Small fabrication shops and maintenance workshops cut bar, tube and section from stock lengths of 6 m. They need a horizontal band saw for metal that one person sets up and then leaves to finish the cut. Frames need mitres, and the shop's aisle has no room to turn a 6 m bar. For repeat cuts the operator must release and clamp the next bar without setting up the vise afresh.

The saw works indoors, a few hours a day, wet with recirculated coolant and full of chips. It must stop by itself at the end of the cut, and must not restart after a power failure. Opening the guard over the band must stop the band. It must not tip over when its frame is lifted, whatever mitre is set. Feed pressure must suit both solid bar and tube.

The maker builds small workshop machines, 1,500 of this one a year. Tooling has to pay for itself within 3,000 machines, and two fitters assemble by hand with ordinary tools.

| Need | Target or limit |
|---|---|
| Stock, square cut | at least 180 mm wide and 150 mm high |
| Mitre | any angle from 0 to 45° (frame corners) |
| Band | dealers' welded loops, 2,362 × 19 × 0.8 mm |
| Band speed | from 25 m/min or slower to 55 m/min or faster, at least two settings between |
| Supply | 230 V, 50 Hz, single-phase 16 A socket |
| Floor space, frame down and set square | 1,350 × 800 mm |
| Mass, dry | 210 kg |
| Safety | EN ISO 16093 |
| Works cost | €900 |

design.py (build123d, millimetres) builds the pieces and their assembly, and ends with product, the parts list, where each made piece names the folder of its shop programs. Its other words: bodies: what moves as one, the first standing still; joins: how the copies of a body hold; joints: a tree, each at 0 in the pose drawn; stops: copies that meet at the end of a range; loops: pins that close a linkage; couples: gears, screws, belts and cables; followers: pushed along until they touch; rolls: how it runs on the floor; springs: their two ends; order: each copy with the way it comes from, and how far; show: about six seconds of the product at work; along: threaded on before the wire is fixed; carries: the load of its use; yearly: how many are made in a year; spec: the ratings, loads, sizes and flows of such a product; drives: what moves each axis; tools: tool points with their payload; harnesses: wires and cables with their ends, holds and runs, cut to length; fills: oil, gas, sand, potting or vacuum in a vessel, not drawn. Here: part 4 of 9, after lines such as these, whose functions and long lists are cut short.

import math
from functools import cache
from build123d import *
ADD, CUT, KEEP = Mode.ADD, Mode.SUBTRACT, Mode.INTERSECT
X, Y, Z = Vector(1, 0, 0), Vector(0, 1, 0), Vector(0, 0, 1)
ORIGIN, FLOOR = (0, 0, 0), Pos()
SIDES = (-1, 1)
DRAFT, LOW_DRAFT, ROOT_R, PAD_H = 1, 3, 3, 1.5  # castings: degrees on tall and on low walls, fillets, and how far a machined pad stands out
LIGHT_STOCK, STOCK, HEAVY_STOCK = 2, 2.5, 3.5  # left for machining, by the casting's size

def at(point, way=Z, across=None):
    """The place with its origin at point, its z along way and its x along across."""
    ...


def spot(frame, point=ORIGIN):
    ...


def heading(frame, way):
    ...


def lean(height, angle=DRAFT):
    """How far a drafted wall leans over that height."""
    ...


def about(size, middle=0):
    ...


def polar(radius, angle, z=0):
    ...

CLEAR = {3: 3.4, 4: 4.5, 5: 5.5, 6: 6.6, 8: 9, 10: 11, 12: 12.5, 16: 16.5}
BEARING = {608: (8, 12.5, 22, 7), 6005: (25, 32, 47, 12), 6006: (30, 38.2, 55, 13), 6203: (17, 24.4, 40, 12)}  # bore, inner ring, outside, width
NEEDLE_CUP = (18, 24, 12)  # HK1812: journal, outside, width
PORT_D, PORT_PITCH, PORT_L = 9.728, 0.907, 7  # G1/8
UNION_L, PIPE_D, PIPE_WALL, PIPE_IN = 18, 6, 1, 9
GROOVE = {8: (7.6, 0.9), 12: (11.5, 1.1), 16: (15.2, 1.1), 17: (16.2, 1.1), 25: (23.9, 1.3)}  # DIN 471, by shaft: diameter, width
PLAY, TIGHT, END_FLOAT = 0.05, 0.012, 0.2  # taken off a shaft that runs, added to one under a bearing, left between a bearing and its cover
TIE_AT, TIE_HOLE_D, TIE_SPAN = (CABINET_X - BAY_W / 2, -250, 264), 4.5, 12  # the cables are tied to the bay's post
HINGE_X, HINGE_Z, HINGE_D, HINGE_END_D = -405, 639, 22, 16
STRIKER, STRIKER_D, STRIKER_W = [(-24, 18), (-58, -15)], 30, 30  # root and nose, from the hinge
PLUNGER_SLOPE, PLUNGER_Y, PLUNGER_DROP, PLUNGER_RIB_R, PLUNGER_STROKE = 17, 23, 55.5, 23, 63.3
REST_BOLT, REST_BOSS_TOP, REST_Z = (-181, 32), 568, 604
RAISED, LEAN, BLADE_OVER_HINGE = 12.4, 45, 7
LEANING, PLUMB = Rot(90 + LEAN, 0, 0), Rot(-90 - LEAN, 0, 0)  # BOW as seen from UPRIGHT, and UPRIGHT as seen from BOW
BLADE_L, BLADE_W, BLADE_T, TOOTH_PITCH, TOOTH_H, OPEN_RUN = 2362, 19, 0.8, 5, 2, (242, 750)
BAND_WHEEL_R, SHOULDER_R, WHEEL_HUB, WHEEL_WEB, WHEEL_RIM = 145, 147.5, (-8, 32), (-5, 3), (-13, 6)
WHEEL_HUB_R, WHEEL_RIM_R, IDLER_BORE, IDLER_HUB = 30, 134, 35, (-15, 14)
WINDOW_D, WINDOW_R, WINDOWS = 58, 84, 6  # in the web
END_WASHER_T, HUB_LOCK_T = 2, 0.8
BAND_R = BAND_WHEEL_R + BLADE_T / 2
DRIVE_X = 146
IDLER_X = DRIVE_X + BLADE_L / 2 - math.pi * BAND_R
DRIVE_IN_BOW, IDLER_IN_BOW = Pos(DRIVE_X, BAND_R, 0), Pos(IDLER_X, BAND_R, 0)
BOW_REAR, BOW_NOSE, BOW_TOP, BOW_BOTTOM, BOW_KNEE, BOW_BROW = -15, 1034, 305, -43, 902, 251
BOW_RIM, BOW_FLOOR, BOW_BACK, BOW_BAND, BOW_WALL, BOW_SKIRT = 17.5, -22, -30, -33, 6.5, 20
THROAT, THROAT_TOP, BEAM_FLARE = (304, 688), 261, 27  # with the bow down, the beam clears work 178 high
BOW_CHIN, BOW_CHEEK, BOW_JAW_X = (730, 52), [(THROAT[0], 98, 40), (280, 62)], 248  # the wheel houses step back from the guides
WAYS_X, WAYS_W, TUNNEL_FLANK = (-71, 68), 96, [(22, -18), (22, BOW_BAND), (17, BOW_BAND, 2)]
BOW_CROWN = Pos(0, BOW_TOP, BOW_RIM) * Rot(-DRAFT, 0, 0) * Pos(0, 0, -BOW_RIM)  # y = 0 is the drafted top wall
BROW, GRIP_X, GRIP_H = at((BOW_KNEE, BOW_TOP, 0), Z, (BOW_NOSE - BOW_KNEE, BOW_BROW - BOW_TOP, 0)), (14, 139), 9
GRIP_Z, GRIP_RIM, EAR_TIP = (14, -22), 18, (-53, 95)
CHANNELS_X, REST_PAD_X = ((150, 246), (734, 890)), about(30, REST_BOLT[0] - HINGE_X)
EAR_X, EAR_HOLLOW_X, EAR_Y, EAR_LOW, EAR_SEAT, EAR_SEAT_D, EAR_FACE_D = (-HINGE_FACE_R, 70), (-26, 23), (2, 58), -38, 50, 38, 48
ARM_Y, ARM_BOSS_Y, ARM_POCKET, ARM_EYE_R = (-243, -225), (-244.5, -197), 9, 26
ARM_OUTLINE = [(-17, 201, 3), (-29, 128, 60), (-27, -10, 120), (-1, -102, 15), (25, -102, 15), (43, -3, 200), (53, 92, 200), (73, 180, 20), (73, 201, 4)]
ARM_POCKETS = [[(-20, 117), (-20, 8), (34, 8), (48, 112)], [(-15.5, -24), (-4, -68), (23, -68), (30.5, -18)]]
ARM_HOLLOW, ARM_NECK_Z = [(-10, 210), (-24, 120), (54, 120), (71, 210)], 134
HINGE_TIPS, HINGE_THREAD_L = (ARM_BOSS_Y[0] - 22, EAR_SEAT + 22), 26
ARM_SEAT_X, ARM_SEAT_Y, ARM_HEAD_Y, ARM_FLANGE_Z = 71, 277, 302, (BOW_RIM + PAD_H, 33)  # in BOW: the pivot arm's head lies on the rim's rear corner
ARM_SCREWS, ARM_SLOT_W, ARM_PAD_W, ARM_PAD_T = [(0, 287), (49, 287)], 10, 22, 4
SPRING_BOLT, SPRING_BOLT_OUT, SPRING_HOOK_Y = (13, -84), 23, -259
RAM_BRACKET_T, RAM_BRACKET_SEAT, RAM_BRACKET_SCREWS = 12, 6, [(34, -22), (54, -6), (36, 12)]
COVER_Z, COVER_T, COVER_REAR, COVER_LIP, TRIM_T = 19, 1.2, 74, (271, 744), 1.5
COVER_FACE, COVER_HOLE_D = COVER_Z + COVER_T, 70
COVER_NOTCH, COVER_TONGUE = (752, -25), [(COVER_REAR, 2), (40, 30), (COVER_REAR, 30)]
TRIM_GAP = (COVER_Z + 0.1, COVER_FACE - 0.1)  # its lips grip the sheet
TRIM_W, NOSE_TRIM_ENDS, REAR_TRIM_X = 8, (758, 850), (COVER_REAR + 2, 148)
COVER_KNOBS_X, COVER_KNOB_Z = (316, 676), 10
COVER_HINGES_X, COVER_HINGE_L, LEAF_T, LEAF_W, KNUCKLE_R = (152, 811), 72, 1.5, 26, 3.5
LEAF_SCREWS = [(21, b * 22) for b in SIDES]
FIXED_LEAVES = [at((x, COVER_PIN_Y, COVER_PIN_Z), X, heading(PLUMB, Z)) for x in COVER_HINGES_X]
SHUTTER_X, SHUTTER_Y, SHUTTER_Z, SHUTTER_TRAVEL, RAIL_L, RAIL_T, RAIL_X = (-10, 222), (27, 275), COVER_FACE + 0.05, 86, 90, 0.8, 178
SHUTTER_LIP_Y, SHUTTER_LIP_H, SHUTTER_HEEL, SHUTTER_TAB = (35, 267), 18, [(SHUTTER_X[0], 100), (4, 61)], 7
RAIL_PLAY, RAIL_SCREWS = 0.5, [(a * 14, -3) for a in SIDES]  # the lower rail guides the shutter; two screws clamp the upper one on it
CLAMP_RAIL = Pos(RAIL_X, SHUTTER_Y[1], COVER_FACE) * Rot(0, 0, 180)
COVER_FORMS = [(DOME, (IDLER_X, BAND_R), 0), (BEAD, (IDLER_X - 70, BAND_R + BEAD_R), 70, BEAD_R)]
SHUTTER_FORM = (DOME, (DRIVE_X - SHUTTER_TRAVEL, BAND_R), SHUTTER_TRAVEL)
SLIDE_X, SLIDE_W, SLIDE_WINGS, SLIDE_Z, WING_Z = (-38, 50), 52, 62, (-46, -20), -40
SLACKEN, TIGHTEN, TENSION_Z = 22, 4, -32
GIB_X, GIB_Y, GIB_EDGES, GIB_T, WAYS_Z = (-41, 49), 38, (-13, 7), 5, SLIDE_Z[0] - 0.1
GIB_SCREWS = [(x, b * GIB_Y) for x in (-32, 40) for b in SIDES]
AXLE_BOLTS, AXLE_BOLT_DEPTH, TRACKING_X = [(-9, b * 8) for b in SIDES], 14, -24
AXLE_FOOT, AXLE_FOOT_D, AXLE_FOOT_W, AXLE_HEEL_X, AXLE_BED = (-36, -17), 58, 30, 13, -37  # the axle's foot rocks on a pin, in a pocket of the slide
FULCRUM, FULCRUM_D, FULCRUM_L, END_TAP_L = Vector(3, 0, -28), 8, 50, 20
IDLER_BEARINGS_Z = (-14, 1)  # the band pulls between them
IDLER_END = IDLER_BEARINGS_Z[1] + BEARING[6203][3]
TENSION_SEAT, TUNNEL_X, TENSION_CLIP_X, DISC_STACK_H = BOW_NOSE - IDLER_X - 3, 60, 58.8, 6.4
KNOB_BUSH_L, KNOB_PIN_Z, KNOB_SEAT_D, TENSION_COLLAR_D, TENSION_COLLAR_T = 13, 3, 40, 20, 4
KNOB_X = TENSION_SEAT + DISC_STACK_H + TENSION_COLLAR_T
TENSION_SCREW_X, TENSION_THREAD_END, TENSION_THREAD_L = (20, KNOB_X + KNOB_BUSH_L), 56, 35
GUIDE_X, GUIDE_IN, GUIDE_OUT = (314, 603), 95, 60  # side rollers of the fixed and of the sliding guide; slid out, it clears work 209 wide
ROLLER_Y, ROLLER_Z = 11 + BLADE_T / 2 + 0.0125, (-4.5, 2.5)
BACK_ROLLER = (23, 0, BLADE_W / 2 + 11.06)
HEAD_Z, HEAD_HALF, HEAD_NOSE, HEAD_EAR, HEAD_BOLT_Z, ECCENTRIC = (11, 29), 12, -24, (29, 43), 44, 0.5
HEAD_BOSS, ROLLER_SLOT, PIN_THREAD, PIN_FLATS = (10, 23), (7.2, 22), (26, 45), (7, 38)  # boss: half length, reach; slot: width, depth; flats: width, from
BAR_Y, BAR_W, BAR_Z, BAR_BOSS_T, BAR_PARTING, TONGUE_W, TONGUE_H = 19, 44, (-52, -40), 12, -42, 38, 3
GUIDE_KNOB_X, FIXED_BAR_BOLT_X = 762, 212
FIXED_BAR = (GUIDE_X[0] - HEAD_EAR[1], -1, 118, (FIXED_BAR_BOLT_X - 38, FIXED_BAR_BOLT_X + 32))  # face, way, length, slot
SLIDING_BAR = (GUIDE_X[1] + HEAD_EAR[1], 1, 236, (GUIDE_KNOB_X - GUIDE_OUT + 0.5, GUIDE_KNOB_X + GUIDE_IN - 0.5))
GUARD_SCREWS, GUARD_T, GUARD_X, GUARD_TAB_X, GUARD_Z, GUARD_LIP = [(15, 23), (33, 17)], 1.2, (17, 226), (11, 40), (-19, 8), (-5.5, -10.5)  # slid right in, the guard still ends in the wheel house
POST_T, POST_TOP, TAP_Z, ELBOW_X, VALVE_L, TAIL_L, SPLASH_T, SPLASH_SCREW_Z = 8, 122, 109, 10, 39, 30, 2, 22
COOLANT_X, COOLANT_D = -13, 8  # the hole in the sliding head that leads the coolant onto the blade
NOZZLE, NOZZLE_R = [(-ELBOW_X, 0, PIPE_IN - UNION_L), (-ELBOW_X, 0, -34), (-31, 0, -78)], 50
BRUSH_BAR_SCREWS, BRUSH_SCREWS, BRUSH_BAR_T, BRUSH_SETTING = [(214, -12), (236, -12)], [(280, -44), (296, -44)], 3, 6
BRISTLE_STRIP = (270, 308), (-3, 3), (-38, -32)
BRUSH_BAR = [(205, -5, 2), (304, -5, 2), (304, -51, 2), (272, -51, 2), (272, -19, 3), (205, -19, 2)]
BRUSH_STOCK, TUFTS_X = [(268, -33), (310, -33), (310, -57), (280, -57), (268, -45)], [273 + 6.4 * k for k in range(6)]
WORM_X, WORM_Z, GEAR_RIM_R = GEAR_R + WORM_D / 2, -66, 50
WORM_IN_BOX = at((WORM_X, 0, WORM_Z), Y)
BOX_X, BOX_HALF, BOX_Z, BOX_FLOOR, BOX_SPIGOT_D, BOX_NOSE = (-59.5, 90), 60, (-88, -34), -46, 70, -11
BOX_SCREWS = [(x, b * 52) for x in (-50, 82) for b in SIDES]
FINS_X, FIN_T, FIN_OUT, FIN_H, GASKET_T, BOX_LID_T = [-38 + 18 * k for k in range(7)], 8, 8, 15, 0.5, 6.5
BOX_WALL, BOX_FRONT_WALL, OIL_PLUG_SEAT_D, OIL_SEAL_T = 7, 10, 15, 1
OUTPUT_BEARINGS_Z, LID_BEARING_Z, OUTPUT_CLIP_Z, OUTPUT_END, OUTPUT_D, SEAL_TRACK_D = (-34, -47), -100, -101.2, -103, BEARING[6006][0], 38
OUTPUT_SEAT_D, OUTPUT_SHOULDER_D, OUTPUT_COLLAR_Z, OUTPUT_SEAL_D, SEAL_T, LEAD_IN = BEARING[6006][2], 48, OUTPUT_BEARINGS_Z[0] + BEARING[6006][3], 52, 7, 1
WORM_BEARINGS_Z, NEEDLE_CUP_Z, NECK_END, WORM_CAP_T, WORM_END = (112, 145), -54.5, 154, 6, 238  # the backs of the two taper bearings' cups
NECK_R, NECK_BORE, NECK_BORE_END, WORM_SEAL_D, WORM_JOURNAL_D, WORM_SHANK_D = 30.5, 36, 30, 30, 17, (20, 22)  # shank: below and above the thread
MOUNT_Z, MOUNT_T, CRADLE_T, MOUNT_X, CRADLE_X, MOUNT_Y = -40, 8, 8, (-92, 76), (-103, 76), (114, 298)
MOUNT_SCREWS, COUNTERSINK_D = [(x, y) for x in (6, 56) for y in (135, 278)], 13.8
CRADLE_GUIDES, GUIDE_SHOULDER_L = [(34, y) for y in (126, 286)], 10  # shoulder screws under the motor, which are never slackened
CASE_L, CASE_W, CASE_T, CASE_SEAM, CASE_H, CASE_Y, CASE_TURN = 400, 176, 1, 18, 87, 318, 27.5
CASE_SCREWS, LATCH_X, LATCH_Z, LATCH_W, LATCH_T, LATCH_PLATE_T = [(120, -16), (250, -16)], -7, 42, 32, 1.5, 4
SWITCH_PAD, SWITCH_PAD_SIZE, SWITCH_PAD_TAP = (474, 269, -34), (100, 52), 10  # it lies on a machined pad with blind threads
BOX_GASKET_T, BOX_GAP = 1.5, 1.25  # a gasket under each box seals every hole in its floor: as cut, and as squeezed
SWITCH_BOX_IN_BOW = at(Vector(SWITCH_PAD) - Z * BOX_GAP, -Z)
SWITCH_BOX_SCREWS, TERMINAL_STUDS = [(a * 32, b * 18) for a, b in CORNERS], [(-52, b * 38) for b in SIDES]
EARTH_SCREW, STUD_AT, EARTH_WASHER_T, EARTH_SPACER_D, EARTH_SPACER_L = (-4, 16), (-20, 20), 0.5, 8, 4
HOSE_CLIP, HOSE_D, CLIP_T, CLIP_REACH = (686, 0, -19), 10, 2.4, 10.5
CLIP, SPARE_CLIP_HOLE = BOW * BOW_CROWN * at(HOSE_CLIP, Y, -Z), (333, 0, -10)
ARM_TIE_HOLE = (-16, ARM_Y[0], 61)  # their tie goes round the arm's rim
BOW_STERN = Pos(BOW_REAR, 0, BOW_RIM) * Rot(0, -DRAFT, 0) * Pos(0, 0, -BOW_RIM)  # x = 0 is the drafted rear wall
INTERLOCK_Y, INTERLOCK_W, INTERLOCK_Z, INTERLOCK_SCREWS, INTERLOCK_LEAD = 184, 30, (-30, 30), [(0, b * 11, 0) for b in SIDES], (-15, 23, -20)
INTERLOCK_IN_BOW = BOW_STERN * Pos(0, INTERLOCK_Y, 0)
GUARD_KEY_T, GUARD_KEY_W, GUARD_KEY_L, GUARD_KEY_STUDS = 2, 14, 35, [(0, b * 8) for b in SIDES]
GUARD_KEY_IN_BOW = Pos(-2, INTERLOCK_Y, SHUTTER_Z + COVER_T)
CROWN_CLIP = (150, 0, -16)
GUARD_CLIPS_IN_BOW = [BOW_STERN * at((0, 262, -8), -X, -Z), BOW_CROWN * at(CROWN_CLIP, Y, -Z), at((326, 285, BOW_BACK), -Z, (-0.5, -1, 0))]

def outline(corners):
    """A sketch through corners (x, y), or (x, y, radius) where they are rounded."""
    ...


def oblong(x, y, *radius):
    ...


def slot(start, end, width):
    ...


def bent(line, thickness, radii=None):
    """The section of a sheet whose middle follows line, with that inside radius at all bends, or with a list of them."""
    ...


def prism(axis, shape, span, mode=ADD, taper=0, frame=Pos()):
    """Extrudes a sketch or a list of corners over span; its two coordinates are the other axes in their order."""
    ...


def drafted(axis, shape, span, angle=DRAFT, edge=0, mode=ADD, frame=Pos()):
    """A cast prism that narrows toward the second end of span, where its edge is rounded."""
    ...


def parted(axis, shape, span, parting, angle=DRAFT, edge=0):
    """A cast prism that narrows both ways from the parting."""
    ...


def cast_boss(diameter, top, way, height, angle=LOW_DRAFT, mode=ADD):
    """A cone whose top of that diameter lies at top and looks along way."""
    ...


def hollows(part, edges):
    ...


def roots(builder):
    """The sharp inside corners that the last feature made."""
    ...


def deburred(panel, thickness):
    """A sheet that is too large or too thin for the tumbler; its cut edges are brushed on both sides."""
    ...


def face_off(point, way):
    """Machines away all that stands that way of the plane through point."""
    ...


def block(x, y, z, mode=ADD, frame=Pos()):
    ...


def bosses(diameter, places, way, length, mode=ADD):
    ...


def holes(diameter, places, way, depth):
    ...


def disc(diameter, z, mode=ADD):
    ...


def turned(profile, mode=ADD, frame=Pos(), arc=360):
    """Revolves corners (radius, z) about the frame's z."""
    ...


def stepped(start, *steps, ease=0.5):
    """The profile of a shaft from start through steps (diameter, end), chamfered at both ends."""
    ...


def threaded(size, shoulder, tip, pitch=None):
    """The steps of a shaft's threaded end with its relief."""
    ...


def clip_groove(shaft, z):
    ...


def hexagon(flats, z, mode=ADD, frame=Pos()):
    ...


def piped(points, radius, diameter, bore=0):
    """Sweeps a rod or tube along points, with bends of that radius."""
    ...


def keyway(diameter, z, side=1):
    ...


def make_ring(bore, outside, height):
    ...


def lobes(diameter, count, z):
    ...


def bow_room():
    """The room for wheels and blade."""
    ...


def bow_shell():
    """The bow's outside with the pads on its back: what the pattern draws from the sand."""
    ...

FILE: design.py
@cache
def bow_casting():
    hinge, rest_z = Z * -BLADE_OVER_HINGE, REST_Z - HINGE_Z - BLADE_OVER_HINGE
    inner, floor, outer = EAR_Y[0] + PAD_H, EAR_SEAT + PAD_H, EAR_Y[1] + HEAVY_STOCK
    (start, end), (mouth, back), (tip_y, tip_z) = GRIP_X, GRIP_Z, EAR_TIP
    with BuildPart() as bow:
        add(bow_shell())
        prism("X", [(THROAT_TOP + 1, BOW_RIM), (THROAT_TOP - BEAM_FLARE, BOW_BACK, 3), (THROAT_TOP + 8, BOW_BACK), (THROAT_TOP + 8, BOW_RIM)], (THROAT[0] - 6, THROAT[1] + 6))
        fillet(hollows(bow.part, bow.edges().filter_by_position(Axis.Y, THROAT_TOP - BEAM_FLARE, BOW_TOP)), 2)
        drafted("Z", oblong(*map(about, SWITCH_PAD_SIZE), 6), (BOW_BACK, SWITCH_PAD[2] - HEAVY_STOCK), LOW_DRAFT, frame=Pos(SWITCH_PAD[:2]))  # pad for the switch box
        fillet(roots(bow), 2)
        with BuildPart():  # hinge ear, with a rib along its rear edge
            prism("X", [(inner, EAR_LOW), (outer, EAR_LOW), (outer, 26, 25), EAR_TIP, (tip_y, tip_z - 8), (inner, 30)], EAR_X, frame=PLUMB)
            prism("Y", [(EAR_X[0], EAR_LOW, 24), (EAR_X[1], EAR_LOW, 8), (EAR_X[1], 120), (EAR_X[0], 120)], about(200), KEEP, frame=PLUMB)
            with BuildPart(mode=CUT) as hollow:
                prism("X", [(floor, -60), (floor, 20, 25), (5, 50, 120), (tip_y, tip_z + 2), (90, tip_z + 2), (90, -60)], EAR_HOLLOW_X, frame=PLUMB)
                fillet(hollow.edges().filter_by(Axis.X, reverse=True), ROOT_R)
        prism("Y", slot(*STRIKER, STRIKER_D), about(STRIKER_W, PLUNGER_Y), frame=PLUMB * Pos(hinge))  # pushes the plunger
        fillet(roots(bow), ROOT_R)
        cast_boss(40, spot(PLUMB, hinge + Y * (EAR_Y[0] - HEAVY_STOCK)), heading(PLUMB, -Y), 6, 20)
        fillet(roots(bow), 2)
        prism("X", [(BOW_SKIRT - 2, rest_z), (42, rest_z), (42, rest_z + 10, 3), (BOW_SKIRT - 2, rest_z + 21)], REST_PAD_X, frame=PLUMB)  # lands on the rest bolt
        drafted("Y", [(start, mouth), (start, back, 9), (end, back, 9), (end, mouth), (end - GRIP_RIM, mouth), (end - GRIP_RIM, back + GRIP_RIM, 6),
                      (start + GRIP_RIM, back + GRIP_RIM, 6), (start + GRIP_RIM, mouth)], (-4, GRIP_H), LOW_DRAFT, 3, frame=BROW)  # lifting grip
        fillet(roots(bow), 2)
        for x, z in CASE_SCREWS:
            cast_boss(18, (x, CASE_Y + HEAVY_STOCK, z), Y, CASE_Y + HEAVY_STOCK - BOW_TOP + 4, 2)
            fillet(roots(bow), 2)
        add(bow_room(), mode=CUT)
        prism("X", oblong(about(34), (BOW_BACK, -18), 5), (TUNNEL_X - HEAVY_STOCK, TENSION_SEAT), frame=IDLER_IN_BOW)
        fillet([edge for edge in hollows(bow.part, bow.edges()) if edge.center().X > IDLER_X and edge.bounding_box().min.Z > BOW_FLOOR - 0.1], 2)
        drafted("Z", oblong((BOW_REAR + 0.5, ARM_SEAT_X - 0.5), (ARM_SEAT_Y + 0.5, BOW_TOP - 0.5), 7), (BOW_RIM, ARM_FLANGE_Z[0] + HEAVY_STOCK), LOW_DRAFT)  # seat of the pivot arm
    return bow.part


def bow_pockets():
    """What is milled from the back: corners, and the floor's height."""
    return [(oblong((IDLER_X + SLIDE_X[0] - SLACKEN - 5, IDLER_X + TUNNEL_X), about(SLIDE_W, BAND_R), 5), 0), (oblong((IDLER_X - 85, IDLER_X + TUNNEL_X), about(SLIDE_WINGS + 1, BAND_R), 5), WING_Z),
            *[(oblong((start - 12, end + 12), about(TONGUE_W + 0.2, BAR_Y), 10), BAR_Z[1]) for start, end in CHANNELS_X],
            *[(oblong(about(14, x), about(30, y), 5), MOUNT_Z + 4) for x, y in CRADLE_GUIDES]]


def bow_pads():
    """What is faced from the back: x, y and the height."""
    return [((IDLER_X + WAYS_X[0] - 7, IDLER_X + WAYS_X[1] + 4), about(110, BAND_R), WAYS_Z), (about(170, DRIVE_X + sum(BOX_X) / 2), about(140, BAND_R), BOX_Z[1]), ((BOW_REAR, 76), MOUNT_Y, MOUNT_Z),
            (*[about(size + 10, middle) for size, middle in zip(SWITCH_PAD_SIZE, SWITCH_PAD)], SWITCH_PAD[2]), *[(x, about(70, BAR_Y), BAR_Z[1] - TONGUE_H + 0.5) for x in CHANNELS_X]]


def bow_taps():
    """Size, depth and way of the tapped holes, whether they go through, and their mouths."""
    across = heading(PLUMB, Y)
    return [(6, 15, Z, False, [spot(IDLER_IN_BOW, (x, y, WAYS_Z)) for x, y in GIB_SCREWS]),
            (6, 14, Z, False, [(x, y, MOUNT_Z) for x, y in MOUNT_SCREWS]),
            (10, BOW_FLOOR - BAR_Z[1], Z, True, [(x, BAR_Y, BAR_Z[1]) for x in (FIXED_BAR_BOLT_X, GUIDE_KNOB_X)]),
            (4, SWITCH_PAD_TAP, Z, False, [spot(SWITCH_BOX_IN_BOW, (x, y, -BOX_GAP)) for x, y in (EARTH_SCREW, *SWITCH_BOX_SCREWS)]),
            (4, BOW_WALL, heading(BOW_STERN, X), True, [*[spot(INTERLOCK_IN_BOW, place) for place in INTERLOCK_SCREWS], spot(GUARD_CLIPS_IN_BOW[0])]),
            (4, BOW_FLOOR - BOW_BACK, Z, True, [spot(GUARD_CLIPS_IN_BOW[2])]),
            (6, BOW_WALL + 0.5, -Y, True, [(x, BOW_TOP, COVER_KNOB_Z) for x in COVER_KNOBS_X]),
            (6, 15, -Y, False, [(x, CASE_Y, z) for x, z in CASE_SCREWS]),
            (4, BOW_WALL, heading(BOW_CROWN, -Y), True, [spot(BOW_CROWN, place) for place in (HOSE_CLIP, SPARE_CLIP_HOLE, CROWN_CLIP)]),
            (8, 20, -across, False, [spot(PLUMB, (x, EAR_Y[1], z)) for x, z in RAM_BRACKET_SCREWS]),
            (8, 22, -Z, False, [(x, y, ARM_FLANGE_Z[0]) for x, y in ARM_SCREWS]),
            (5, 6, -across, True, [spot(leaf, (x, LEAF_T / 2, z)) for leaf in FIXED_LEAVES for x, z in LEAF_SCREWS] + [spot(PLUMB, (x, BOW_SKIRT, z)) for x, z in BRUSH_BAR_SCREWS])]


def make_bow():
    across, hinge = heading(PLUMB, Y), Z * -BLADE_OVER_HINGE
    with BuildPart() as bow:
        add(bow_casting())
        with BuildPart(mode=CUT):  # milled from the back
            for x, y, z in bow_pads():
                block(x, y, (z - 10, z))
            for corners, z in bow_pockets():
                prism("Z", corners, (-60, z))
        face_off(Y * CASE_Y, Y)
        face_off(spot(PLUMB, Y * EAR_Y[1]), across)
        block((BOW_REAR, ARM_SEAT_X), (ARM_SEAT_Y, BOW_TOP), ARM_FLANGE_Z, CUT)
        holes(EAR_FACE_D, [spot(PLUMB, hinge + Y * EAR_Y[0])], -across, 10)
        holes(HINGE_END_D, [spot(PLUMB, hinge)], across, EAR_Y[1])
        holes(EAR_SEAT_D, [spot(PLUMB, hinge + Y * EAR_SEAT)], across, 10)
        holes(CLEAR[12], [(BOW_NOSE, BAND_R, TENSION_Z)], -X, TENSION_SEAT)
        holes(KNOB_SEAT_D, [(IDLER_X + TENSION_SEAT, BAND_R, TENSION_Z)], X, 10)
        holes(BOX_SPIGOT_D, [spot(DRIVE_IN_BOW)], -Z, 40)
        holes(CLEAR[8], [spot(DRIVE_IN_BOW, place) for place in BOX_SCREWS], -Z, 40)
        holes(15, [spot(DRIVE_IN_BOW, (x, y, BOW_FLOOR)) for x, y in BOX_SCREWS], -Z, PAD_H)
        with BuildPart(mode=CUT):  # tapped holes
            for size, depth, way, _, mouths in bow_taps():
                bosses(size, mouths, way, depth)
    return bow.part


def pivot_arm_solid():
    """It parts in its inner face. Its head is cranked over to lie on the bow's rim."""
    (outer, inner), hinge = ARM_Y, (0, -BLADE_OVER_HINGE)
    seat, clear = ARM_FLANGE_Z[0] - STOCK, SHUTTER_Z + COVER_T + 2
    with BuildSketch() as pockets:
        add([outline(corners) for corners in ARM_POCKETS])
        with Locations(hinge, SPRING_BOLT):
            Circle(ARM_EYE_R, mode=CUT)
        fillet(pockets.vertices(), 3.5)
    with BuildPart() as arm:
        parted("Y", ARM_OUTLINE, (outer, ARM_BOSS_Y[1]), inner, 2, 1.5)
        head = [(ARM_HEAD_Y, 90), (ARM_HEAD_Y, seat), (ARM_SEAT_Y + 1, seat, 1.5), (ARM_SEAT_Y + 1, clear, 2), (ARM_SEAT_Y - 11, clear, 10)]
        prism("X", [(*tuple(spot(LEANING, (0, y, z)))[1:], *radius) for y, z, *radius in head] + [(inner, ARM_NECK_Z, 20), (inner, -110), (outer - 20, -110)], about(200), KEEP)
        cast_boss(45, (0, ARM_BOSS_Y[0] - STOCK, -BLADE_OVER_HINGE), -Y, 4 + STOCK, 10)
        fillet(roots(arm), 2)
        cast_boss(44, (0, ARM_BOSS_Y[1] + STOCK, -BLADE_OVER_HINGE), Y, 30 + STOCK)
        fillet(roots(arm), ROOT_R)
        cast_boss(21, (SPRING_BOLT[0], ARM_BOSS_Y[0] - STOCK, SPRING_BOLT[1]), -Y, 4 + STOCK, 10)
        fillet(roots(arm), 2)
        for pocket in pockets.faces():
            drafted("Y", pocket, (outer, outer + ARM_POCKET), 5, 2, CUT)
    return arm.part


def pivot_arm_core():
    """The hollow between the two ribs of the head."""
    outer, pad = ARM_Y[0], ARM_FLANGE_Z[1] + PAD_H
    with BuildPart() as core:
        drafted("Y", ARM_HOLLOW, (outer, ARM_BOSS_Y[1]), 2)
        prism("X", [(ARM_HEAD_Y + 5, pad), (ARM_SEAT_Y - 4, pad, 4), (ARM_SEAT_Y - 15, 85), (ARM_HEAD_Y + 5, 85)], about(200), KEEP, frame=LEANING)
        fillet([edge for edge in core.edges() if edge.bounding_box().size.X < 20 and outer + 5 < edge.center().Y and edge.center().Z < 190], ROOT_R)
    return core.part


def arm_pad_seat():
    (left, y), (right, _) = ARM_SCREWS
    return oblong((left - 9.5, right + 9.5), (y - ARM_PAD_W / 2 - 0.5, ARM_HEAD_Y + 10), 6)


def make_pivot_arm():
    seat, pad = ARM_FLANGE_Z
    with BuildPart() as arm:
        add(pivot_arm_solid())
        add(pivot_arm_core(), mode=CUT)
        block(about(200), ARM_BOSS_Y, about(500), KEEP)
        block(about(200), (ARM_SEAT_Y, ARM_HEAD_Y + 5), (0, seat), CUT, LEANING)
        prism("Z", arm_pad_seat(), (pad, 2 * pad), CUT, frame=LEANING)
        for x, y in ARM_SCREWS:  # open slots, to set the blade square
            prism("Z", slot((x, y - 1), (x, ARM_HEAD_Y + 10), ARM_SLOT_W), ARM_FLANGE_Z, CUT, frame=LEANING)
        holes(HINGE_END_D, [(0, ARM_BOSS_Y[0], -BLADE_OVER_HINGE)], Y, 60)
        holes(TIE_HOLE_D, [ARM_TIE_HOLE], Y, ARM_Y[1] - ARM_Y[0])
        holes(10, [(SPRING_BOLT[0], ARM_BOSS_Y[0], SPRING_BOLT[1])], Y, 30)
    return arm.part


def make_arm_pad():
    (left, y), (right, _) = ARM_SCREWS
    low, high = about(ARM_PAD_W, y)
    with BuildPart() as pad:
        prism("Z", [(left - 9, low, 5), (right + 9, low, 5), (right + 9, high, 2), (left - 9, high, 2)], (0, ARM_PAD_T))
        holes(CLEAR[8], ARM_SCREWS, Z, ARM_PAD_T)
    return pad.part


def make_hinge_shaft():
    (near, far), seat = HINGE_TIPS, HINGE_END_D - 0.02
    with BuildPart() as shaft:
        turned(stepped(near, *threaded(HINGE_END_D, near + HINGE_THREAD_L, near), (seat, ARM_BOSS_Y[1]), (HINGE_D - PLAY, EAR_Y[0]), (seat, far - HINGE_THREAD_L),
                       *threaded(HINGE_END_D, far - HINGE_THREAD_L, far), ease=1.5))
    return shaft.part


def make_hinge_spacer():
    return make_ring(HINGE_D + 0.2, 36, 1.9)


# ======== Wheel cover

def cover_nose(inset):
    """The cover's edge round the idler, drawn inset from where it lies."""
    return [(BOW_KNEE - 0.2 * inset, BOW_TOP + COVER_T - inset, 120 - inset), (BOW_NOSE - inset, BOW_BROW + 1 - 0.7 * inset, 10 - inset), (BOW_NOSE - inset, BOW_BOTTOM + inset, 120 - inset)]


def pressed(half, z):
    """The section of an embossment in a sheet that lies on z, from its middle outward."""
    return bent([(reach, z + COVER_T / 2 + height) for reach, height in [(0, half[0][1]), *half]], COVER_T, 5)


def emboss(z, half, start, length, bend=0):
    """Presses a form with round ends: it runs so far along x from start, and then through a half turn of radius bend."""
    section, first = pressed(half, z), Pos(start)
    second = first * Pos(length, 0, 0)
    last = second * Pos(0, -2 * bend, 0) * Rot(0, 0, 180 * bool(bend))
    for shape, mode in ((outline(oblong((0, half[-1][0]), (z, z + COVER_T))), CUT), (section, ADD)):
        whole = shape + shape.mirror(Plane.YZ)
        with BuildPart() as form:
            turned(shape, frame=first * Rot(0, 0, 90), arc=180 if length else 360)
            if length:
                prism("X", whole, (0, length), frame=first)
                if bend:
                    turned(Pos(bend, 0) * whole, frame=second * Pos(0, -bend, 0) * Rot(0, 0, -90), arc=180)
                turned(shape, frame=last * Rot(0, 0, -90), arc=180)
        add(form.part, mode=mode)


def lip_section(end):
    y, z = BOW_TOP + COVER_T / 2, COVER_Z + COVER_T / 2
    return bent([(y - 5, z), (y, z), (y, end)], COVER_T, 1.5)


def cover_panel():
    top, beam, chin_x, chin_y = BOW_TOP + COVER_T, THROAT_TOP + 3, BOW_CHIN[0] - 1, BOW_CHIN[1] - 1
    with BuildPart() as cover:
        prism("Z", [(COVER_REAR, top), *cover_nose(0), (COVER_NOTCH[0], BOW_BOTTOM), COVER_NOTCH, (chin_x, COVER_NOTCH[1]), (chin_x, chin_y), (THROAT[1], chin_y),
                    (THROAT[1], beam), (THROAT[0], beam), *BOW_CHEEK, (BOW_JAW_X, 3), (BOW_JAW_X, BOW_BOTTOM), (COVER_REAR, BOW_BOTTOM), *COVER_TONGUE], (COVER_Z, COVER_FACE))
        block((COVER_LIP[0] - 1.5, COVER_LIP[1] + 1.5), (top - 4, top), (COVER_Z, COVER_FACE), CUT)
        with BuildPart():  # the lip that the knobs clamp
            prism("X", lip_section(1), COVER_LIP)
            prism("Y", [(COVER_LIP[0], 22), (COVER_LIP[0], 16), (COVER_LIP[0] + 24, 1), (COVER_LIP[1] - 30, 1), (COVER_LIP[1], 16), (COVER_LIP[1], 22)], (top - 6, top + 1), KEEP)
            for x in COVER_KNOBS_X:
                prism("Y", slot((x, COVER_KNOB_Z), (x, -5), 7), (top - 2, top + 1), CUT)
        holes(COVER_HOLE_D, [(DRIVE_X, BAND_R, COVER_Z)], Z, COVER_T)
        holes(CLEAR[4], [spot(CLAMP_RAIL, place) for place in RAIL_SCREWS], -Z, COVER_T)
    return cover.part


def make_wheel_cover():
    with BuildPart() as cover:
        add(cover_panel())
        for form in COVER_FORMS:
            emboss(COVER_Z, *form)
    return deburred(cover.part, COVER_T)


def shutter_outline():
    """Its flat; the tab at the lower edge runs up against the rail."""
    rear, front, (low, high), stop = SHUTTER_X[0], SHUTTER_X[1] - 4, SHUTTER_Y, RAIL_X - RAIL_L / 2 - SHUTTER_TRAVEL - 0.2
    return [(front, low, 2), (front, high, 2), (rear, high, 2), *SHUTTER_HEEL, (stop - SHUTTER_TAB, low + 9), (stop - SHUTTER_TAB, low - SHUTTER_TAB), (stop, low - SHUTTER_TAB), (stop, low)]


def shutter_lip_section(height):
    x, z = SHUTTER_X[1] - COVER_T / 2, SHUTTER_Z + COVER_T / 2
    return bent([(x - 5, z), (x, z), (x, SHUTTER_Z + height)], COVER_T, 1.5)


def shutter_panel():
    with BuildPart() as panel:
        prism("Y", shutter_lip_section(SHUTTER_LIP_H), SHUTTER_LIP_Y)  # the lip by which it is pushed
        fillet(panel.edges().filter_by(Axis.X).group_by(Axis.Z)[-1], 8)
        prism("Z", shutter_outline(), (SHUTTER_Z, SHUTTER_Z + COVER_T))
    return panel.part


def make_shutter():
    """Slides forward over the cover, so that this can swing past the pivot arm."""
    with BuildPart() as shutter:
        add(shutter_panel())
        emboss(SHUTTER_Z, *SHUTTER_FORM)
        holes(4, [spot(GUARD_KEY_IN_BOW, place) for place in GUARD_KEY_STUDS], -Z, COVER_T)
    return deburred(shutter.part, COVER_T)


def shutter_rail(step, play):
    """A joggled strip that steps up so far outside the shutter's edge."""
    lip = SHUTTER_Z - COVER_Z + RAIL_T / 2 + play
    prism("X", bent([(-step - 9.5, RAIL_T / 2), (-step - 2.5, RAIL_T / 2), (-step, lip), (5, lip)], RAIL_T), about(RAIL_L))


def make_shutter_rail():
    with BuildPart() as rail:
        shutter_rail(0.5, RAIL_PLAY)
    return rail.part


def make_clamp_rail():
    with BuildPart() as rail:
        shutter_rail(7.5, 0)
        holes(CLEAR[4], RAIL_SCREWS, Z, 4 * RAIL_T)
    return rail.part


def make_nose_trim():
    def field(inset):
        return [(700, BOW_TOP + COVER_T - inset), *cover_nose(inset), (700, BOW_BOTTOM + inset)]

    upper, lower = NOSE_TRIM_ENDS
    with BuildPart() as trim:
        prism("Z", field(-TRIM_T), (COVER_Z - TRIM_T, COVER_FACE + TRIM_T))
        prism("Z", field(0), TRIM_GAP, CUT)
        prism("Z", field(TRIM_W), (0, 30), CUT)
        prism("Z", [(690, 320), (upper, 320), (upper, 100), (lower, 100), (lower, -60), (690, -60)], (0, 30), CUT)
    return trim.part


def make_rear_trim():
    top, x = BOW_TOP + COVER_T, REAR_TRIM_X
    with BuildPart() as trim:
        prism("X", oblong((top - TRIM_W, top + TRIM_T), (COVER_Z - TRIM_T, COVER_FACE + TRIM_T), 1), x)
        block(x, (top - TRIM_W - 1, top), TRIM_GAP, CUT)
    return trim.part


# ======== Band wheels, blade and tensioner

@cache
def wheel_casting(hub_z):
    """The two wheels differ in their hubs; they part under the web."""
    (low, high), hub, rim, outer = WHEEL_WEB, WHEEL_HUB_R, WHEEL_RIM_R, SHOULDER_R + LIGHT_STOCK
    (hub_back, hub_front), (back, front) = ((z[0] - stock, z[1] + stock) for z, stock in ((hub_z, STOCK), (WHEEL_RIM, LIGHT_STOCK)))
    with BuildPart() as wheel:
        turned([(0, hub_back), (hub, hub_back), (hub + 1, low, ROOT_R), (rim - 1, low, ROOT_R), (rim, back), (outer - 0.3, back), (outer, low), (BAND_WHEEL_R + LIGHT_STOCK, front),
                (rim, front), (rim - 1, high, ROOT_R), (hub, high, 4), (hub - 1, hub_front, 7), (0, hub_front)])
        for k in range(WINDOWS):
            cast_boss(WINDOW_D, polar(WINDOW_R, 360 / WINDOWS * k, low), -Z, high - low, 5, CUT)
    return wheel.part


def band_wheel(hub_z):
    (back, front), shoulder, between = WHEEL_RIM, -BLADE_W / 2, 1.5 * WHEEL_HUB_R
    add(wheel_casting(hub_z))
    turned([(0, hub_z[0]), (between, hub_z[0]), (between, back), (SHOULDER_R, back), (SHOULDER_R, shoulder), (BAND_WHEEL_R, shoulder), (BAND_WHEEL_R, front - 0.5),
            (BAND_WHEEL_R - 0.5, front), (between, front), (between, hub_z[1]), (0, hub_z[1])], KEEP)


def make_drive_wheel():
    with BuildPart() as wheel:
        band_wheel(WHEEL_HUB)
        disc(OUTPUT_D, WHEEL_HUB, CUT)
        for side in SIDES:
            keyway(OUTPUT_D, WHEEL_HUB, side)
    return wheel.part


def make_idler_wheel():
    _, _, outside, width = BEARING[6203]
    with BuildPart() as wheel:
        band_wheel(IDLER_HUB)
        disc(IDLER_BORE, IDLER_HUB, CUT)
        for z in ((IDLER_HUB[0], IDLER_BEARINGS_Z[0] + width), (IDLER_BEARINGS_Z[1], IDLER_HUB[1])):
            disc(outside - TIGHT, z, CUT)  # housing seats 6203, M7
    return wheel.part


def make_end_washer():
    return make_ring(8.4, 24, END_WASHER_T)


def make_hub_washer():
    return make_ring(8.4, 42, END_WASHER_T)


def make_idler_spacer():
    return make_ring(17.2, 23, IDLER_BEARINGS_Z[1] - IDLER_BEARINGS_Z[0] - 12)


def make_blade():
    """Flat on both wheels, and twisted upright between the guides."""
    ends = (GUIDE_X[0] - BACK_ROLLER[0], GUIDE_X[1] + BACK_ROLLER[0])

    def station(x):
        share = min((x - DRIVE_X) / (ends[0] - DRIVE_X), 1, (IDLER_X - x) / (IDLER_X - ends[1]))
        return Pos(x, 0, 0) * Rot((90 - LEAN) * share, 0, 0)

    section = [(-BLADE_T / 2, -BLADE_W / 2), (BLADE_T / 2, -BLADE_W / 2), (BLADE_T / 2, BLADE_W / 2), (-BLADE_T / 2, BLADE_W / 2)]
    with BuildPart() as gullet:
        prism("Y", [(-TOOTH_PITCH + 0.3, BLADE_W / 2 + 0.1), (0, BLADE_W / 2 - TOOTH_H), (0, BLADE_W / 2 + 0.1)], about(3))
    with BuildPart() as blade:
        for start, end, count in ((DRIVE_X, ends[0], 4), (*ends, 1), (ends[1], IDLER_X, 4)):
            loft([station(start + (end - start) * k / count) * Plane.YZ.location * outline(section).face() for k in range(count + 1)])
        with Locations(*[station(x + 0.2) for x in range(*OPEN_RUN, TOOTH_PITCH)]):
            add(gullet.part, mode=CUT)
        for x, start in ((DRIVE_X, 90), (IDLER_X, -90)):
            turned([(BAND_R + r, z) for r, z in section], frame=Pos(x, BAND_R, 0) * Rot(0, 0, start), arc=180)
        block((DRIVE_X, IDLER_X), about(BLADE_T, 2 * BAND_R), about(BLADE_W))
    return blade.part


def axle_pocket():
    return oblong((-AXLE_FOOT_D / 2 - 3, SLIDE_X[1] - TENSION_THREAD_L), about(AXLE_FOOT_W), 7)


def make_tension_slide():
    back, top = SLIDE_Z
    with BuildPart() as slide:
        block(SLIDE_X, about(SLIDE_W - 2 * PLAY), SLIDE_Z)
        block(SLIDE_X, about(SLIDE_WINGS), (back, WING_Z))
        prism("Z", axle_pocket(), (AXLE_BED, top), CUT)
        holes(12, [(SLIDE_X[1], 0, TENSION_Z)], -X, TENSION_THREAD_L)
        holes(CLEAR[6], [(x, y, back) for x, y in AXLE_BOLTS], Z, AXLE_BED - back)
        holes(8, [(TRACKING_X, 0, back)], Z, AXLE_BED - back)
        holes(FULCRUM_D - TIGHT, [FULCRUM - Y * SLIDE_W / 2], Y, SLIDE_W)
    return slide.part


@cache
def make_gib():
    places = [(x, 0, 0) for x, y in GIB_SCREWS if y > 0]
    with BuildPart() as gib:
        prism("Z", oblong(GIB_X, GIB_EDGES, 2), about(GIB_T))
        holes(CLEAR[6], [Vector(place) - Z * GIB_T for place in places], Z, 2 * GIB_T)
    return gib.part


def axle_blank():
    end = IDLER_END - 0.5
    with BuildPart() as blank:
        turned(stepped(AXLE_FOOT[0], (AXLE_FOOT_D, AXLE_FOOT[1]), (22, IDLER_BEARINGS_Z[0]), (BEARING[6203][0] - TIGHT, end)))  # shaft seat 6203, g6
        disc(8, (end - END_TAP_L, end), CUT)
    return blank.part


def axle_foot():
    return oblong((-AXLE_FOOT_D / 2 - 7, AXLE_HEEL_X), about(AXLE_FOOT_W - 2 * PLAY), 7)


def make_idler_axle():
    """The pin takes the band's pull, which leans the foot on the tracking screw; two bolts lock it there."""
    with BuildPart() as axle:
        add(axle_blank())
        prism("Z", axle_foot(), (AXLE_FOOT[0], IDLER_END), KEEP)
        holes(FULCRUM_D + 2 * TIGHT, [FULCRUM - Y * AXLE_FOOT_W / 2], Y, AXLE_FOOT_W)
        holes(6, [(x, y, AXLE_FOOT[0]) for x, y in AXLE_BOLTS], Z, AXLE_BOLT_DEPTH)
    return axle.part


def make_tension_screw():
    """Its collar bears on the disc springs; the knob and its pin only turn it."""
    with BuildPart() as screw:
        turned(stepped(TENSION_SCREW_X[0], (12, KNOB_X - TENSION_COLLAR_T), (TENSION_COLLAR_D, KNOB_X), (12, TENSION_SCREW_X[1]), ease=1))
        clip_groove(12, TENSION_CLIP_X)
        holes(3, [(-8, 0, KNOB_X + KNOB_PIN_Z)], X, 16)
    return screw.part


def make_disc_stack():
    """Four disc springs A25, nested in pairs and set face to face: 7.1 high when free, and pressed to 5 kN by the blade."""
    middle = DISC_STACK_H / 2
    with BuildPart() as stack:
        turned([(6.1, 0), (7.5, 0), (12.5, 0.4), (12.5, DISC_STACK_H - 0.4), (7.5, DISC_STACK_H), (6.1, DISC_STACK_H), (6.1, middle + 0.4), (11.5, middle), (6.1, middle - 0.4)])
    return stack.part


def make_tension_knob():
    with BuildPart() as knob:
        lobes(78, 6, (5, 17))
        fillet(knob.edges().group_by(Axis.Z)[-1], 3)
        disc(26, (0, 5))
        disc(12, (0, KNOB_BUSH_L + 1), CUT)
        holes(3, [(-14, 0, KNOB_PIN_Z)], X, 28)
    return knob.part

# ======== Blade guides, brush and coolant nozzle

def bar_casting(face, way, length):
    """A bar that runs from face along way, with the boss that takes a guide head."""
    bolt, (near, far), start = spot(PLUMB, Z * HEAD_BOLT_Z), about(BAR_W, BAR_Y), face - way * STOCK
    boss, end, reach = face + way * BAR_BOSS_T, face + way * length, bolt.Y + 19
    with BuildPart() as bar:
        parted("Z", oblong(sorted((start, boss)), (near, reach), 2), (BAR_Z[0], bolt.Z + 19), BAR_PARTING)
        prism("X", [(near - 2, BAR_Z[0]), (reach + 1, BAR_Z[0], 9), (reach + 1, bolt.Z + 18, 16), (bolt.Y - 14, bolt.Z + 18, 14), (near - 2, BAR_Z[1] + 1)], about(60, face), KEEP)
        parted("Z", oblong(sorted((face + way * ROOT_R, end)), (near, far), 4), (BAR_Z[0], BAR_Z[1] + STOCK), BAR_PARTING)
        root = BAR_Z[1] + STOCK
        prism("Y", [(face, root - 1), (boss + way * 5, root - 1), (boss + way * 5, root), (boss - way * 0.1, root, 2), (boss - way * 0.3, root + 4), (face, root + 4)], (near + 7, far - 0.5))
    return bar.part


def guide_bar(face, way, length, slotted):
    run = (face + way * (BAR_BOSS_T + 2), face + way * (length + 1))
    add(bar_casting(face, way, length))
    face_off(X * face, X * -way)
    block(run, about(2 * BAR_W, BAR_Y), (BAR_Z[1], 0), CUT)
    for b in SIDES:  # the tongue runs in the bow's channel
        prism("Z", slot(*[(x + way * 6, BAR_Y + b * (TONGUE_W / 2 + 6)) for x in run], 12), (BAR_Z[1] - TONGUE_H, 0), CUT)
    prism("Z", slot(*[(x, BAR_Y) for x in slotted], CLEAR[10]), BAR_Z, CUT)
    holes(8, [spot(PLUMB, (face, 0, HEAD_BOLT_Z))], X * way, BAR_BOSS_T)


def make_fixed_bar():
    with BuildPart() as bar:
        guide_bar(*FIXED_BAR)
    return bar.part


def make_sliding_bar():
    with BuildPart() as bar:
        guide_bar(*SLIDING_BAR)
    return bar.part


def head_casting():
    low, high = HEAD_Z[0] - LIGHT_STOCK, HEAD_Z[1] + LIGHT_STOCK
    front, back, top = HEAD_EAR[0] - LIGHT_STOCK, HEAD_EAR[1] + LIGHT_STOCK, HEAD_BOLT_Z + 14
    with BuildPart() as head:
        parted("Y", [(0, low), (back, low), (back, top + 1), (front, top + 1), (front, high, 2), (0, high)], about(2 * HEAD_HALF), 0)
        prism("X", [(-HEAD_HALF, 0), (HEAD_HALF, 0), (HEAD_HALF, top - 0.4, 11), (0, top), (-HEAD_HALF, top - 0.4, 11)], (0, back), KEEP)
        parted("Y", oblong((HEAD_NOSE - LIGHT_STOCK, 0), (low, high)), about(16), 0)
        with BuildPart():
            parted("Y", oblong(about(2 * HEAD_BOSS[0] + 2), (low, high)), about(2 * HEAD_BOSS[1]), 0)
            prism("Z", [corner for a in SIDES for corner in ((a * (HEAD_BOSS[0] - 0.5), -a * HEAD_BOSS[1], 5), (a * HEAD_BOSS[0], 0), (a * (HEAD_BOSS[0] - 0.5), a * HEAD_BOSS[1], 5))], (low, high), KEEP)
    return head.part


def guide_head():
    (width, depth), (low, high), (front, back) = ROLLER_SLOT, HEAD_Z, HEAD_EAR
    add(head_casting())
    prism("Y", [(HEAD_NOSE, low), (back, low), (back, 2 * HEAD_BOLT_Z), (front, 2 * HEAD_BOLT_Z), (front, high), (HEAD_NOSE, high)], about(60), KEEP)
    prism("Z", slot(*[(x, 0) for x in about(BEARING[608][2] + 1, BACK_ROLLER[0])], width), (low, low + depth), CUT)
    holes(8 - TIGHT, [Vector(BACK_ROLLER) - Y * HEAD_HALF], Y, 2 * HEAD_HALF)
    holes(10, [(0, b * ROLLER_Y, low) for b in SIDES], Z, high - low)
    holes(CLEAR[8], [(front, 0, HEAD_BOLT_Z)], X, back - front)


def make_fixed_head():
    with BuildPart() as head:
        guide_head()
        holes(4, [(HEAD_NOSE, 0, SPLASH_SCREW_Z)], X, 10)
    return head.part


def make_sliding_head():
    with BuildPart() as head:
        guide_head()
        holes(4, [(x, HEAD_HALF, z) for x, z in GUARD_SCREWS], -Y, HEAD_HALF)
        holes(COOLANT_D, [(COOLANT_X, 0, HEAD_Z[0])], Z, HEAD_Z[1] - HEAD_Z[0])
    return head.part


def roller_pin(throw):
    groove, width = GROOVE[8]
    turned(stepped(ROLLER_Z[1] + BEARING[608][3], (12, HEAD_Z[0] - 1), (16, HEAD_Z[0]), (10 - PLAY, PIN_THREAD[0]), (10, PIN_THREAD[1]), ease=0.3))  # ends in M10x1
    turned(stepped(ROLLER_Z[0] - 2, (8, ROLLER_Z[0] - width), (groove, ROLLER_Z[0]), (8, HEAD_Z[0]), ease=0.3), frame=Pos(throw, 0, 0))  # shaft seat 608
    for b in SIDES:  # spanner flats
        block(about(12), (b * PIN_FLATS[0] / 2, b * 6), (PIN_FLATS[1], PIN_THREAD[1]), CUT)


@cache
def make_roller_pin():
    with BuildPart() as pin:
        roller_pin(0)
    return pin.part


@cache
def make_eccentric_pin():
    with BuildPart() as pin:
        roller_pin(ECCENTRIC)
    return pin.part


def make_blade_guard():
    y = HEAD_HALF + GUARD_T / 2
    with BuildPart() as guard:
        prism("X", bent([(y, HEAD_Z[1]), (y, GUARD_Z[0]), (GUARD_LIP[0], GUARD_Z[0]), GUARD_LIP], GUARD_T), (GUARD_TAB_X[0], GUARD_X[1]))
        block((GUARD_TAB_X[1], GUARD_X[1]), about(4 * y), (GUARD_Z[1], HEAD_Z[1]), CUT)
        block((GUARD_TAB_X[0], GUARD_X[0]), about(4 * y), (GUARD_Z[0] - GUARD_T, HEAD_Z[0] - 0.5), CUT)
        holes(CLEAR[4], [(x, HEAD_HALF, z) for x, z in GUARD_SCREWS], Y, GUARD_T)
    return guard.part


def make_splash_plate():
    with BuildPart() as plate:
        prism("X", oblong(about(46), (-10, HEAD_Z[1]), 2), (HEAD_NOSE - SPLASH_T, HEAD_NOSE))
        prism("X", slot((0, -12), (0, 11), 2.5), (HEAD_NOSE - SPLASH_T, HEAD_NOSE), CUT)
        holes(CLEAR[4], [(HEAD_NOSE, 0, SPLASH_SCREW_Z)], -X, SPLASH_T)
    return plate.part


def make_brush_bar():
    with BuildPart() as bar:
        prism("Y", BRUSH_BAR, (BOW_SKIRT, BOW_SKIRT + BRUSH_BAR_T))
        holes(CLEAR[5], [(x, BOW_SKIRT, z) for x, z in BRUSH_BAR_SCREWS], Y, BRUSH_BAR_T)
        for x, z in BRUSH_SCREWS:  # the brush is set up into the gullets, and further as it wears
            prism("Y", slot((x, z), (x, z + BRUSH_SETTING), CLEAR[4]), (BOW_SKIRT, BOW_SKIRT + BRUSH_BAR_T), CUT)
    return bar.part


def make_brush_stock():
    with BuildPart() as stock:
        prism("Y", BRUSH_STOCK, (-6, BOW_SKIRT))
        block(*BRISTLE_STRIP, CUT)
        for diameter, depth in ((4, 20), (1.5, 26)):
            holes(diameter, [(x, BOW_SKIRT, z) for x, z in BRUSH_SCREWS], -Y, depth)
    return stock.part


def make_bristles():
    root = BRISTLE_STRIP[2][1]
    with BuildPart() as tufts:
        block(*BRISTLE_STRIP)
        with Locations(*[(x, 0, root) for x in TUFTS_X]):
            Cone(2.2, 3, -root - BLADE_W / 2, align=(Align.CENTER, Align.CENTER, Align.MIN))
    return tufts.part


def make_tap_post():
    with BuildPart() as post:
        prism("X", oblong(about(20), (HEAD_BOLT_Z - 10, POST_TOP), 3), (-POST_T, 0))
        holes(CLEAR[8], [(0, 0, HEAD_BOLT_Z)], -X, POST_T)
        holes(10, [(0, 0, TAP_Z)], -X, POST_T)
        holes(4, [(-POST_T / 2, 0, POST_TOP)], -Z, POST_TOP - TAP_Z)
    return post.part


def make_nozzle_elbow():
    """Compression elbow; its long G1/8 stem goes through the post into the tap."""
    with BuildPart() as elbow:
        block((-ELBOW_X - 6.5, 0), about(13), about(13))
        bosses(PORT_D, [ORIGIN], X, POST_T + PORT_L)
        bosses(9, [(-ELBOW_X, 0, 0)], -Z, 10)
        hexagon(11, (-UNION_L, -9), frame=Pos(-ELBOW_X, 0, 0))
        holes(4, [(-ELBOW_X - 2.5, 0, 0)], X, 40)
        holes(3.8, [(-ELBOW_X, 0, 0)], -Z, UNION_L)
        holes(PIPE_D, [(-ELBOW_X, 0, -UNION_L)], Z, PIPE_IN)
    return elbow.part


def make_hose_tail():
    with BuildPart() as tail:
        hexagon(14, (-PORT_L, 4))
        turned([(0, 4), (3.6, 4), *[(r, z) for z in (12, 18, 24) for r in (3.6, 4.1)], (3.5, TAIL_L), (0, TAIL_L)])
        disc(PORT_D, (-PORT_L, 1), CUT)  # G1/8
        disc(5.5, (0, TAIL_L), CUT)
    return tail.part


def make_nozzle():
    with BuildPart() as nozzle:
        piped(NOZZLE, NOZZLE_R, PIPE_D, PIPE_D - 2 * PIPE_WALL)
    return nozzle.part


# ======== Gearbox

def box_outline():
    return oblong(BOX_X, about(2 * BOX_HALF), 8)


def finned_outline():
    (rear, front), y = BOX_X, -BOX_HALF
    fins = [corner for x in FINS_X for corner in ((x - FIN_T / 2, y, 2), (x - 2.5, y - FIN_OUT, 1.5), (x + 2.5, y - FIN_OUT, 1.5), (x + FIN_T / 2, y, 2))]
    return [(rear, y, 8), *fins, (front, y, 6), (front, -y, 8), (rear, -y, 8)]


def box_room():
    """The room for wheel and oil; the worm's far bearing sits in one of its corners."""
    x0, x1, y, seat = BOX_X[0] + BOX_WALL, BOX_X[1] - BOX_FRONT_WALL, BOX_HALF - BOX_WALL, NEEDLE_CUP_Z + NEEDLE_CUP[2] + 0.5
    return [(x0, 20 - y, 5), (x0 + 20, -y, 5), (WORM_X - 30, -y, 5), (WORM_X - 22, seat, 3), (x1, seat, 5), (x1, y - 14, 5), (x1 - 14, y, 5), (x0 + 20, y, 5), (x0, y - 20, 5)]


def gearbox_solid():
    """It parts in the worm's plane."""
    neck_end, spigot = NECK_END + STOCK, BOX_SPIGOT_D + 2 * STOCK
    with BuildPart() as box:
        turned([(0, BOX_HALF - 19), (NECK_R - 7, BOX_HALF - 15), (NECK_R, BOX_HALF - 10), (NECK_R, neck_end), (0, neck_end)], frame=WORM_IN_BOX)
        for side in SIDES:
            face_off(spot(WORM_IN_BOX, Z * neck_end), (0, 1, side * lean(1, 1.5)))
        parted("Z", finned_outline(), (BOX_Z[0] - STOCK, BOX_Z[1] + STOCK), WORM_Z)
        cast_boss(spigot, Z * (BOX_NOSE + STOCK), Z, BOX_NOSE - BOX_Z[1], 1.5)
        fillet(roots(box), 2)
    return box.part


def gearbox_room():
    with BuildPart() as room:
        drafted("Z", box_room(), (BOX_Z[0] - STOCK, BOX_FLOOR), edge=ROOT_R)
    return room.part


def led_bore(diameter, mouth, way, depth):
    """A seat with a chamfer at its mouth."""
    turned([(0, 0), (diameter / 2 + LEAD_IN, 0), (diameter / 2, LEAD_IN), (diameter / 2, depth), (0, depth)], CUT, at(mouth, way))
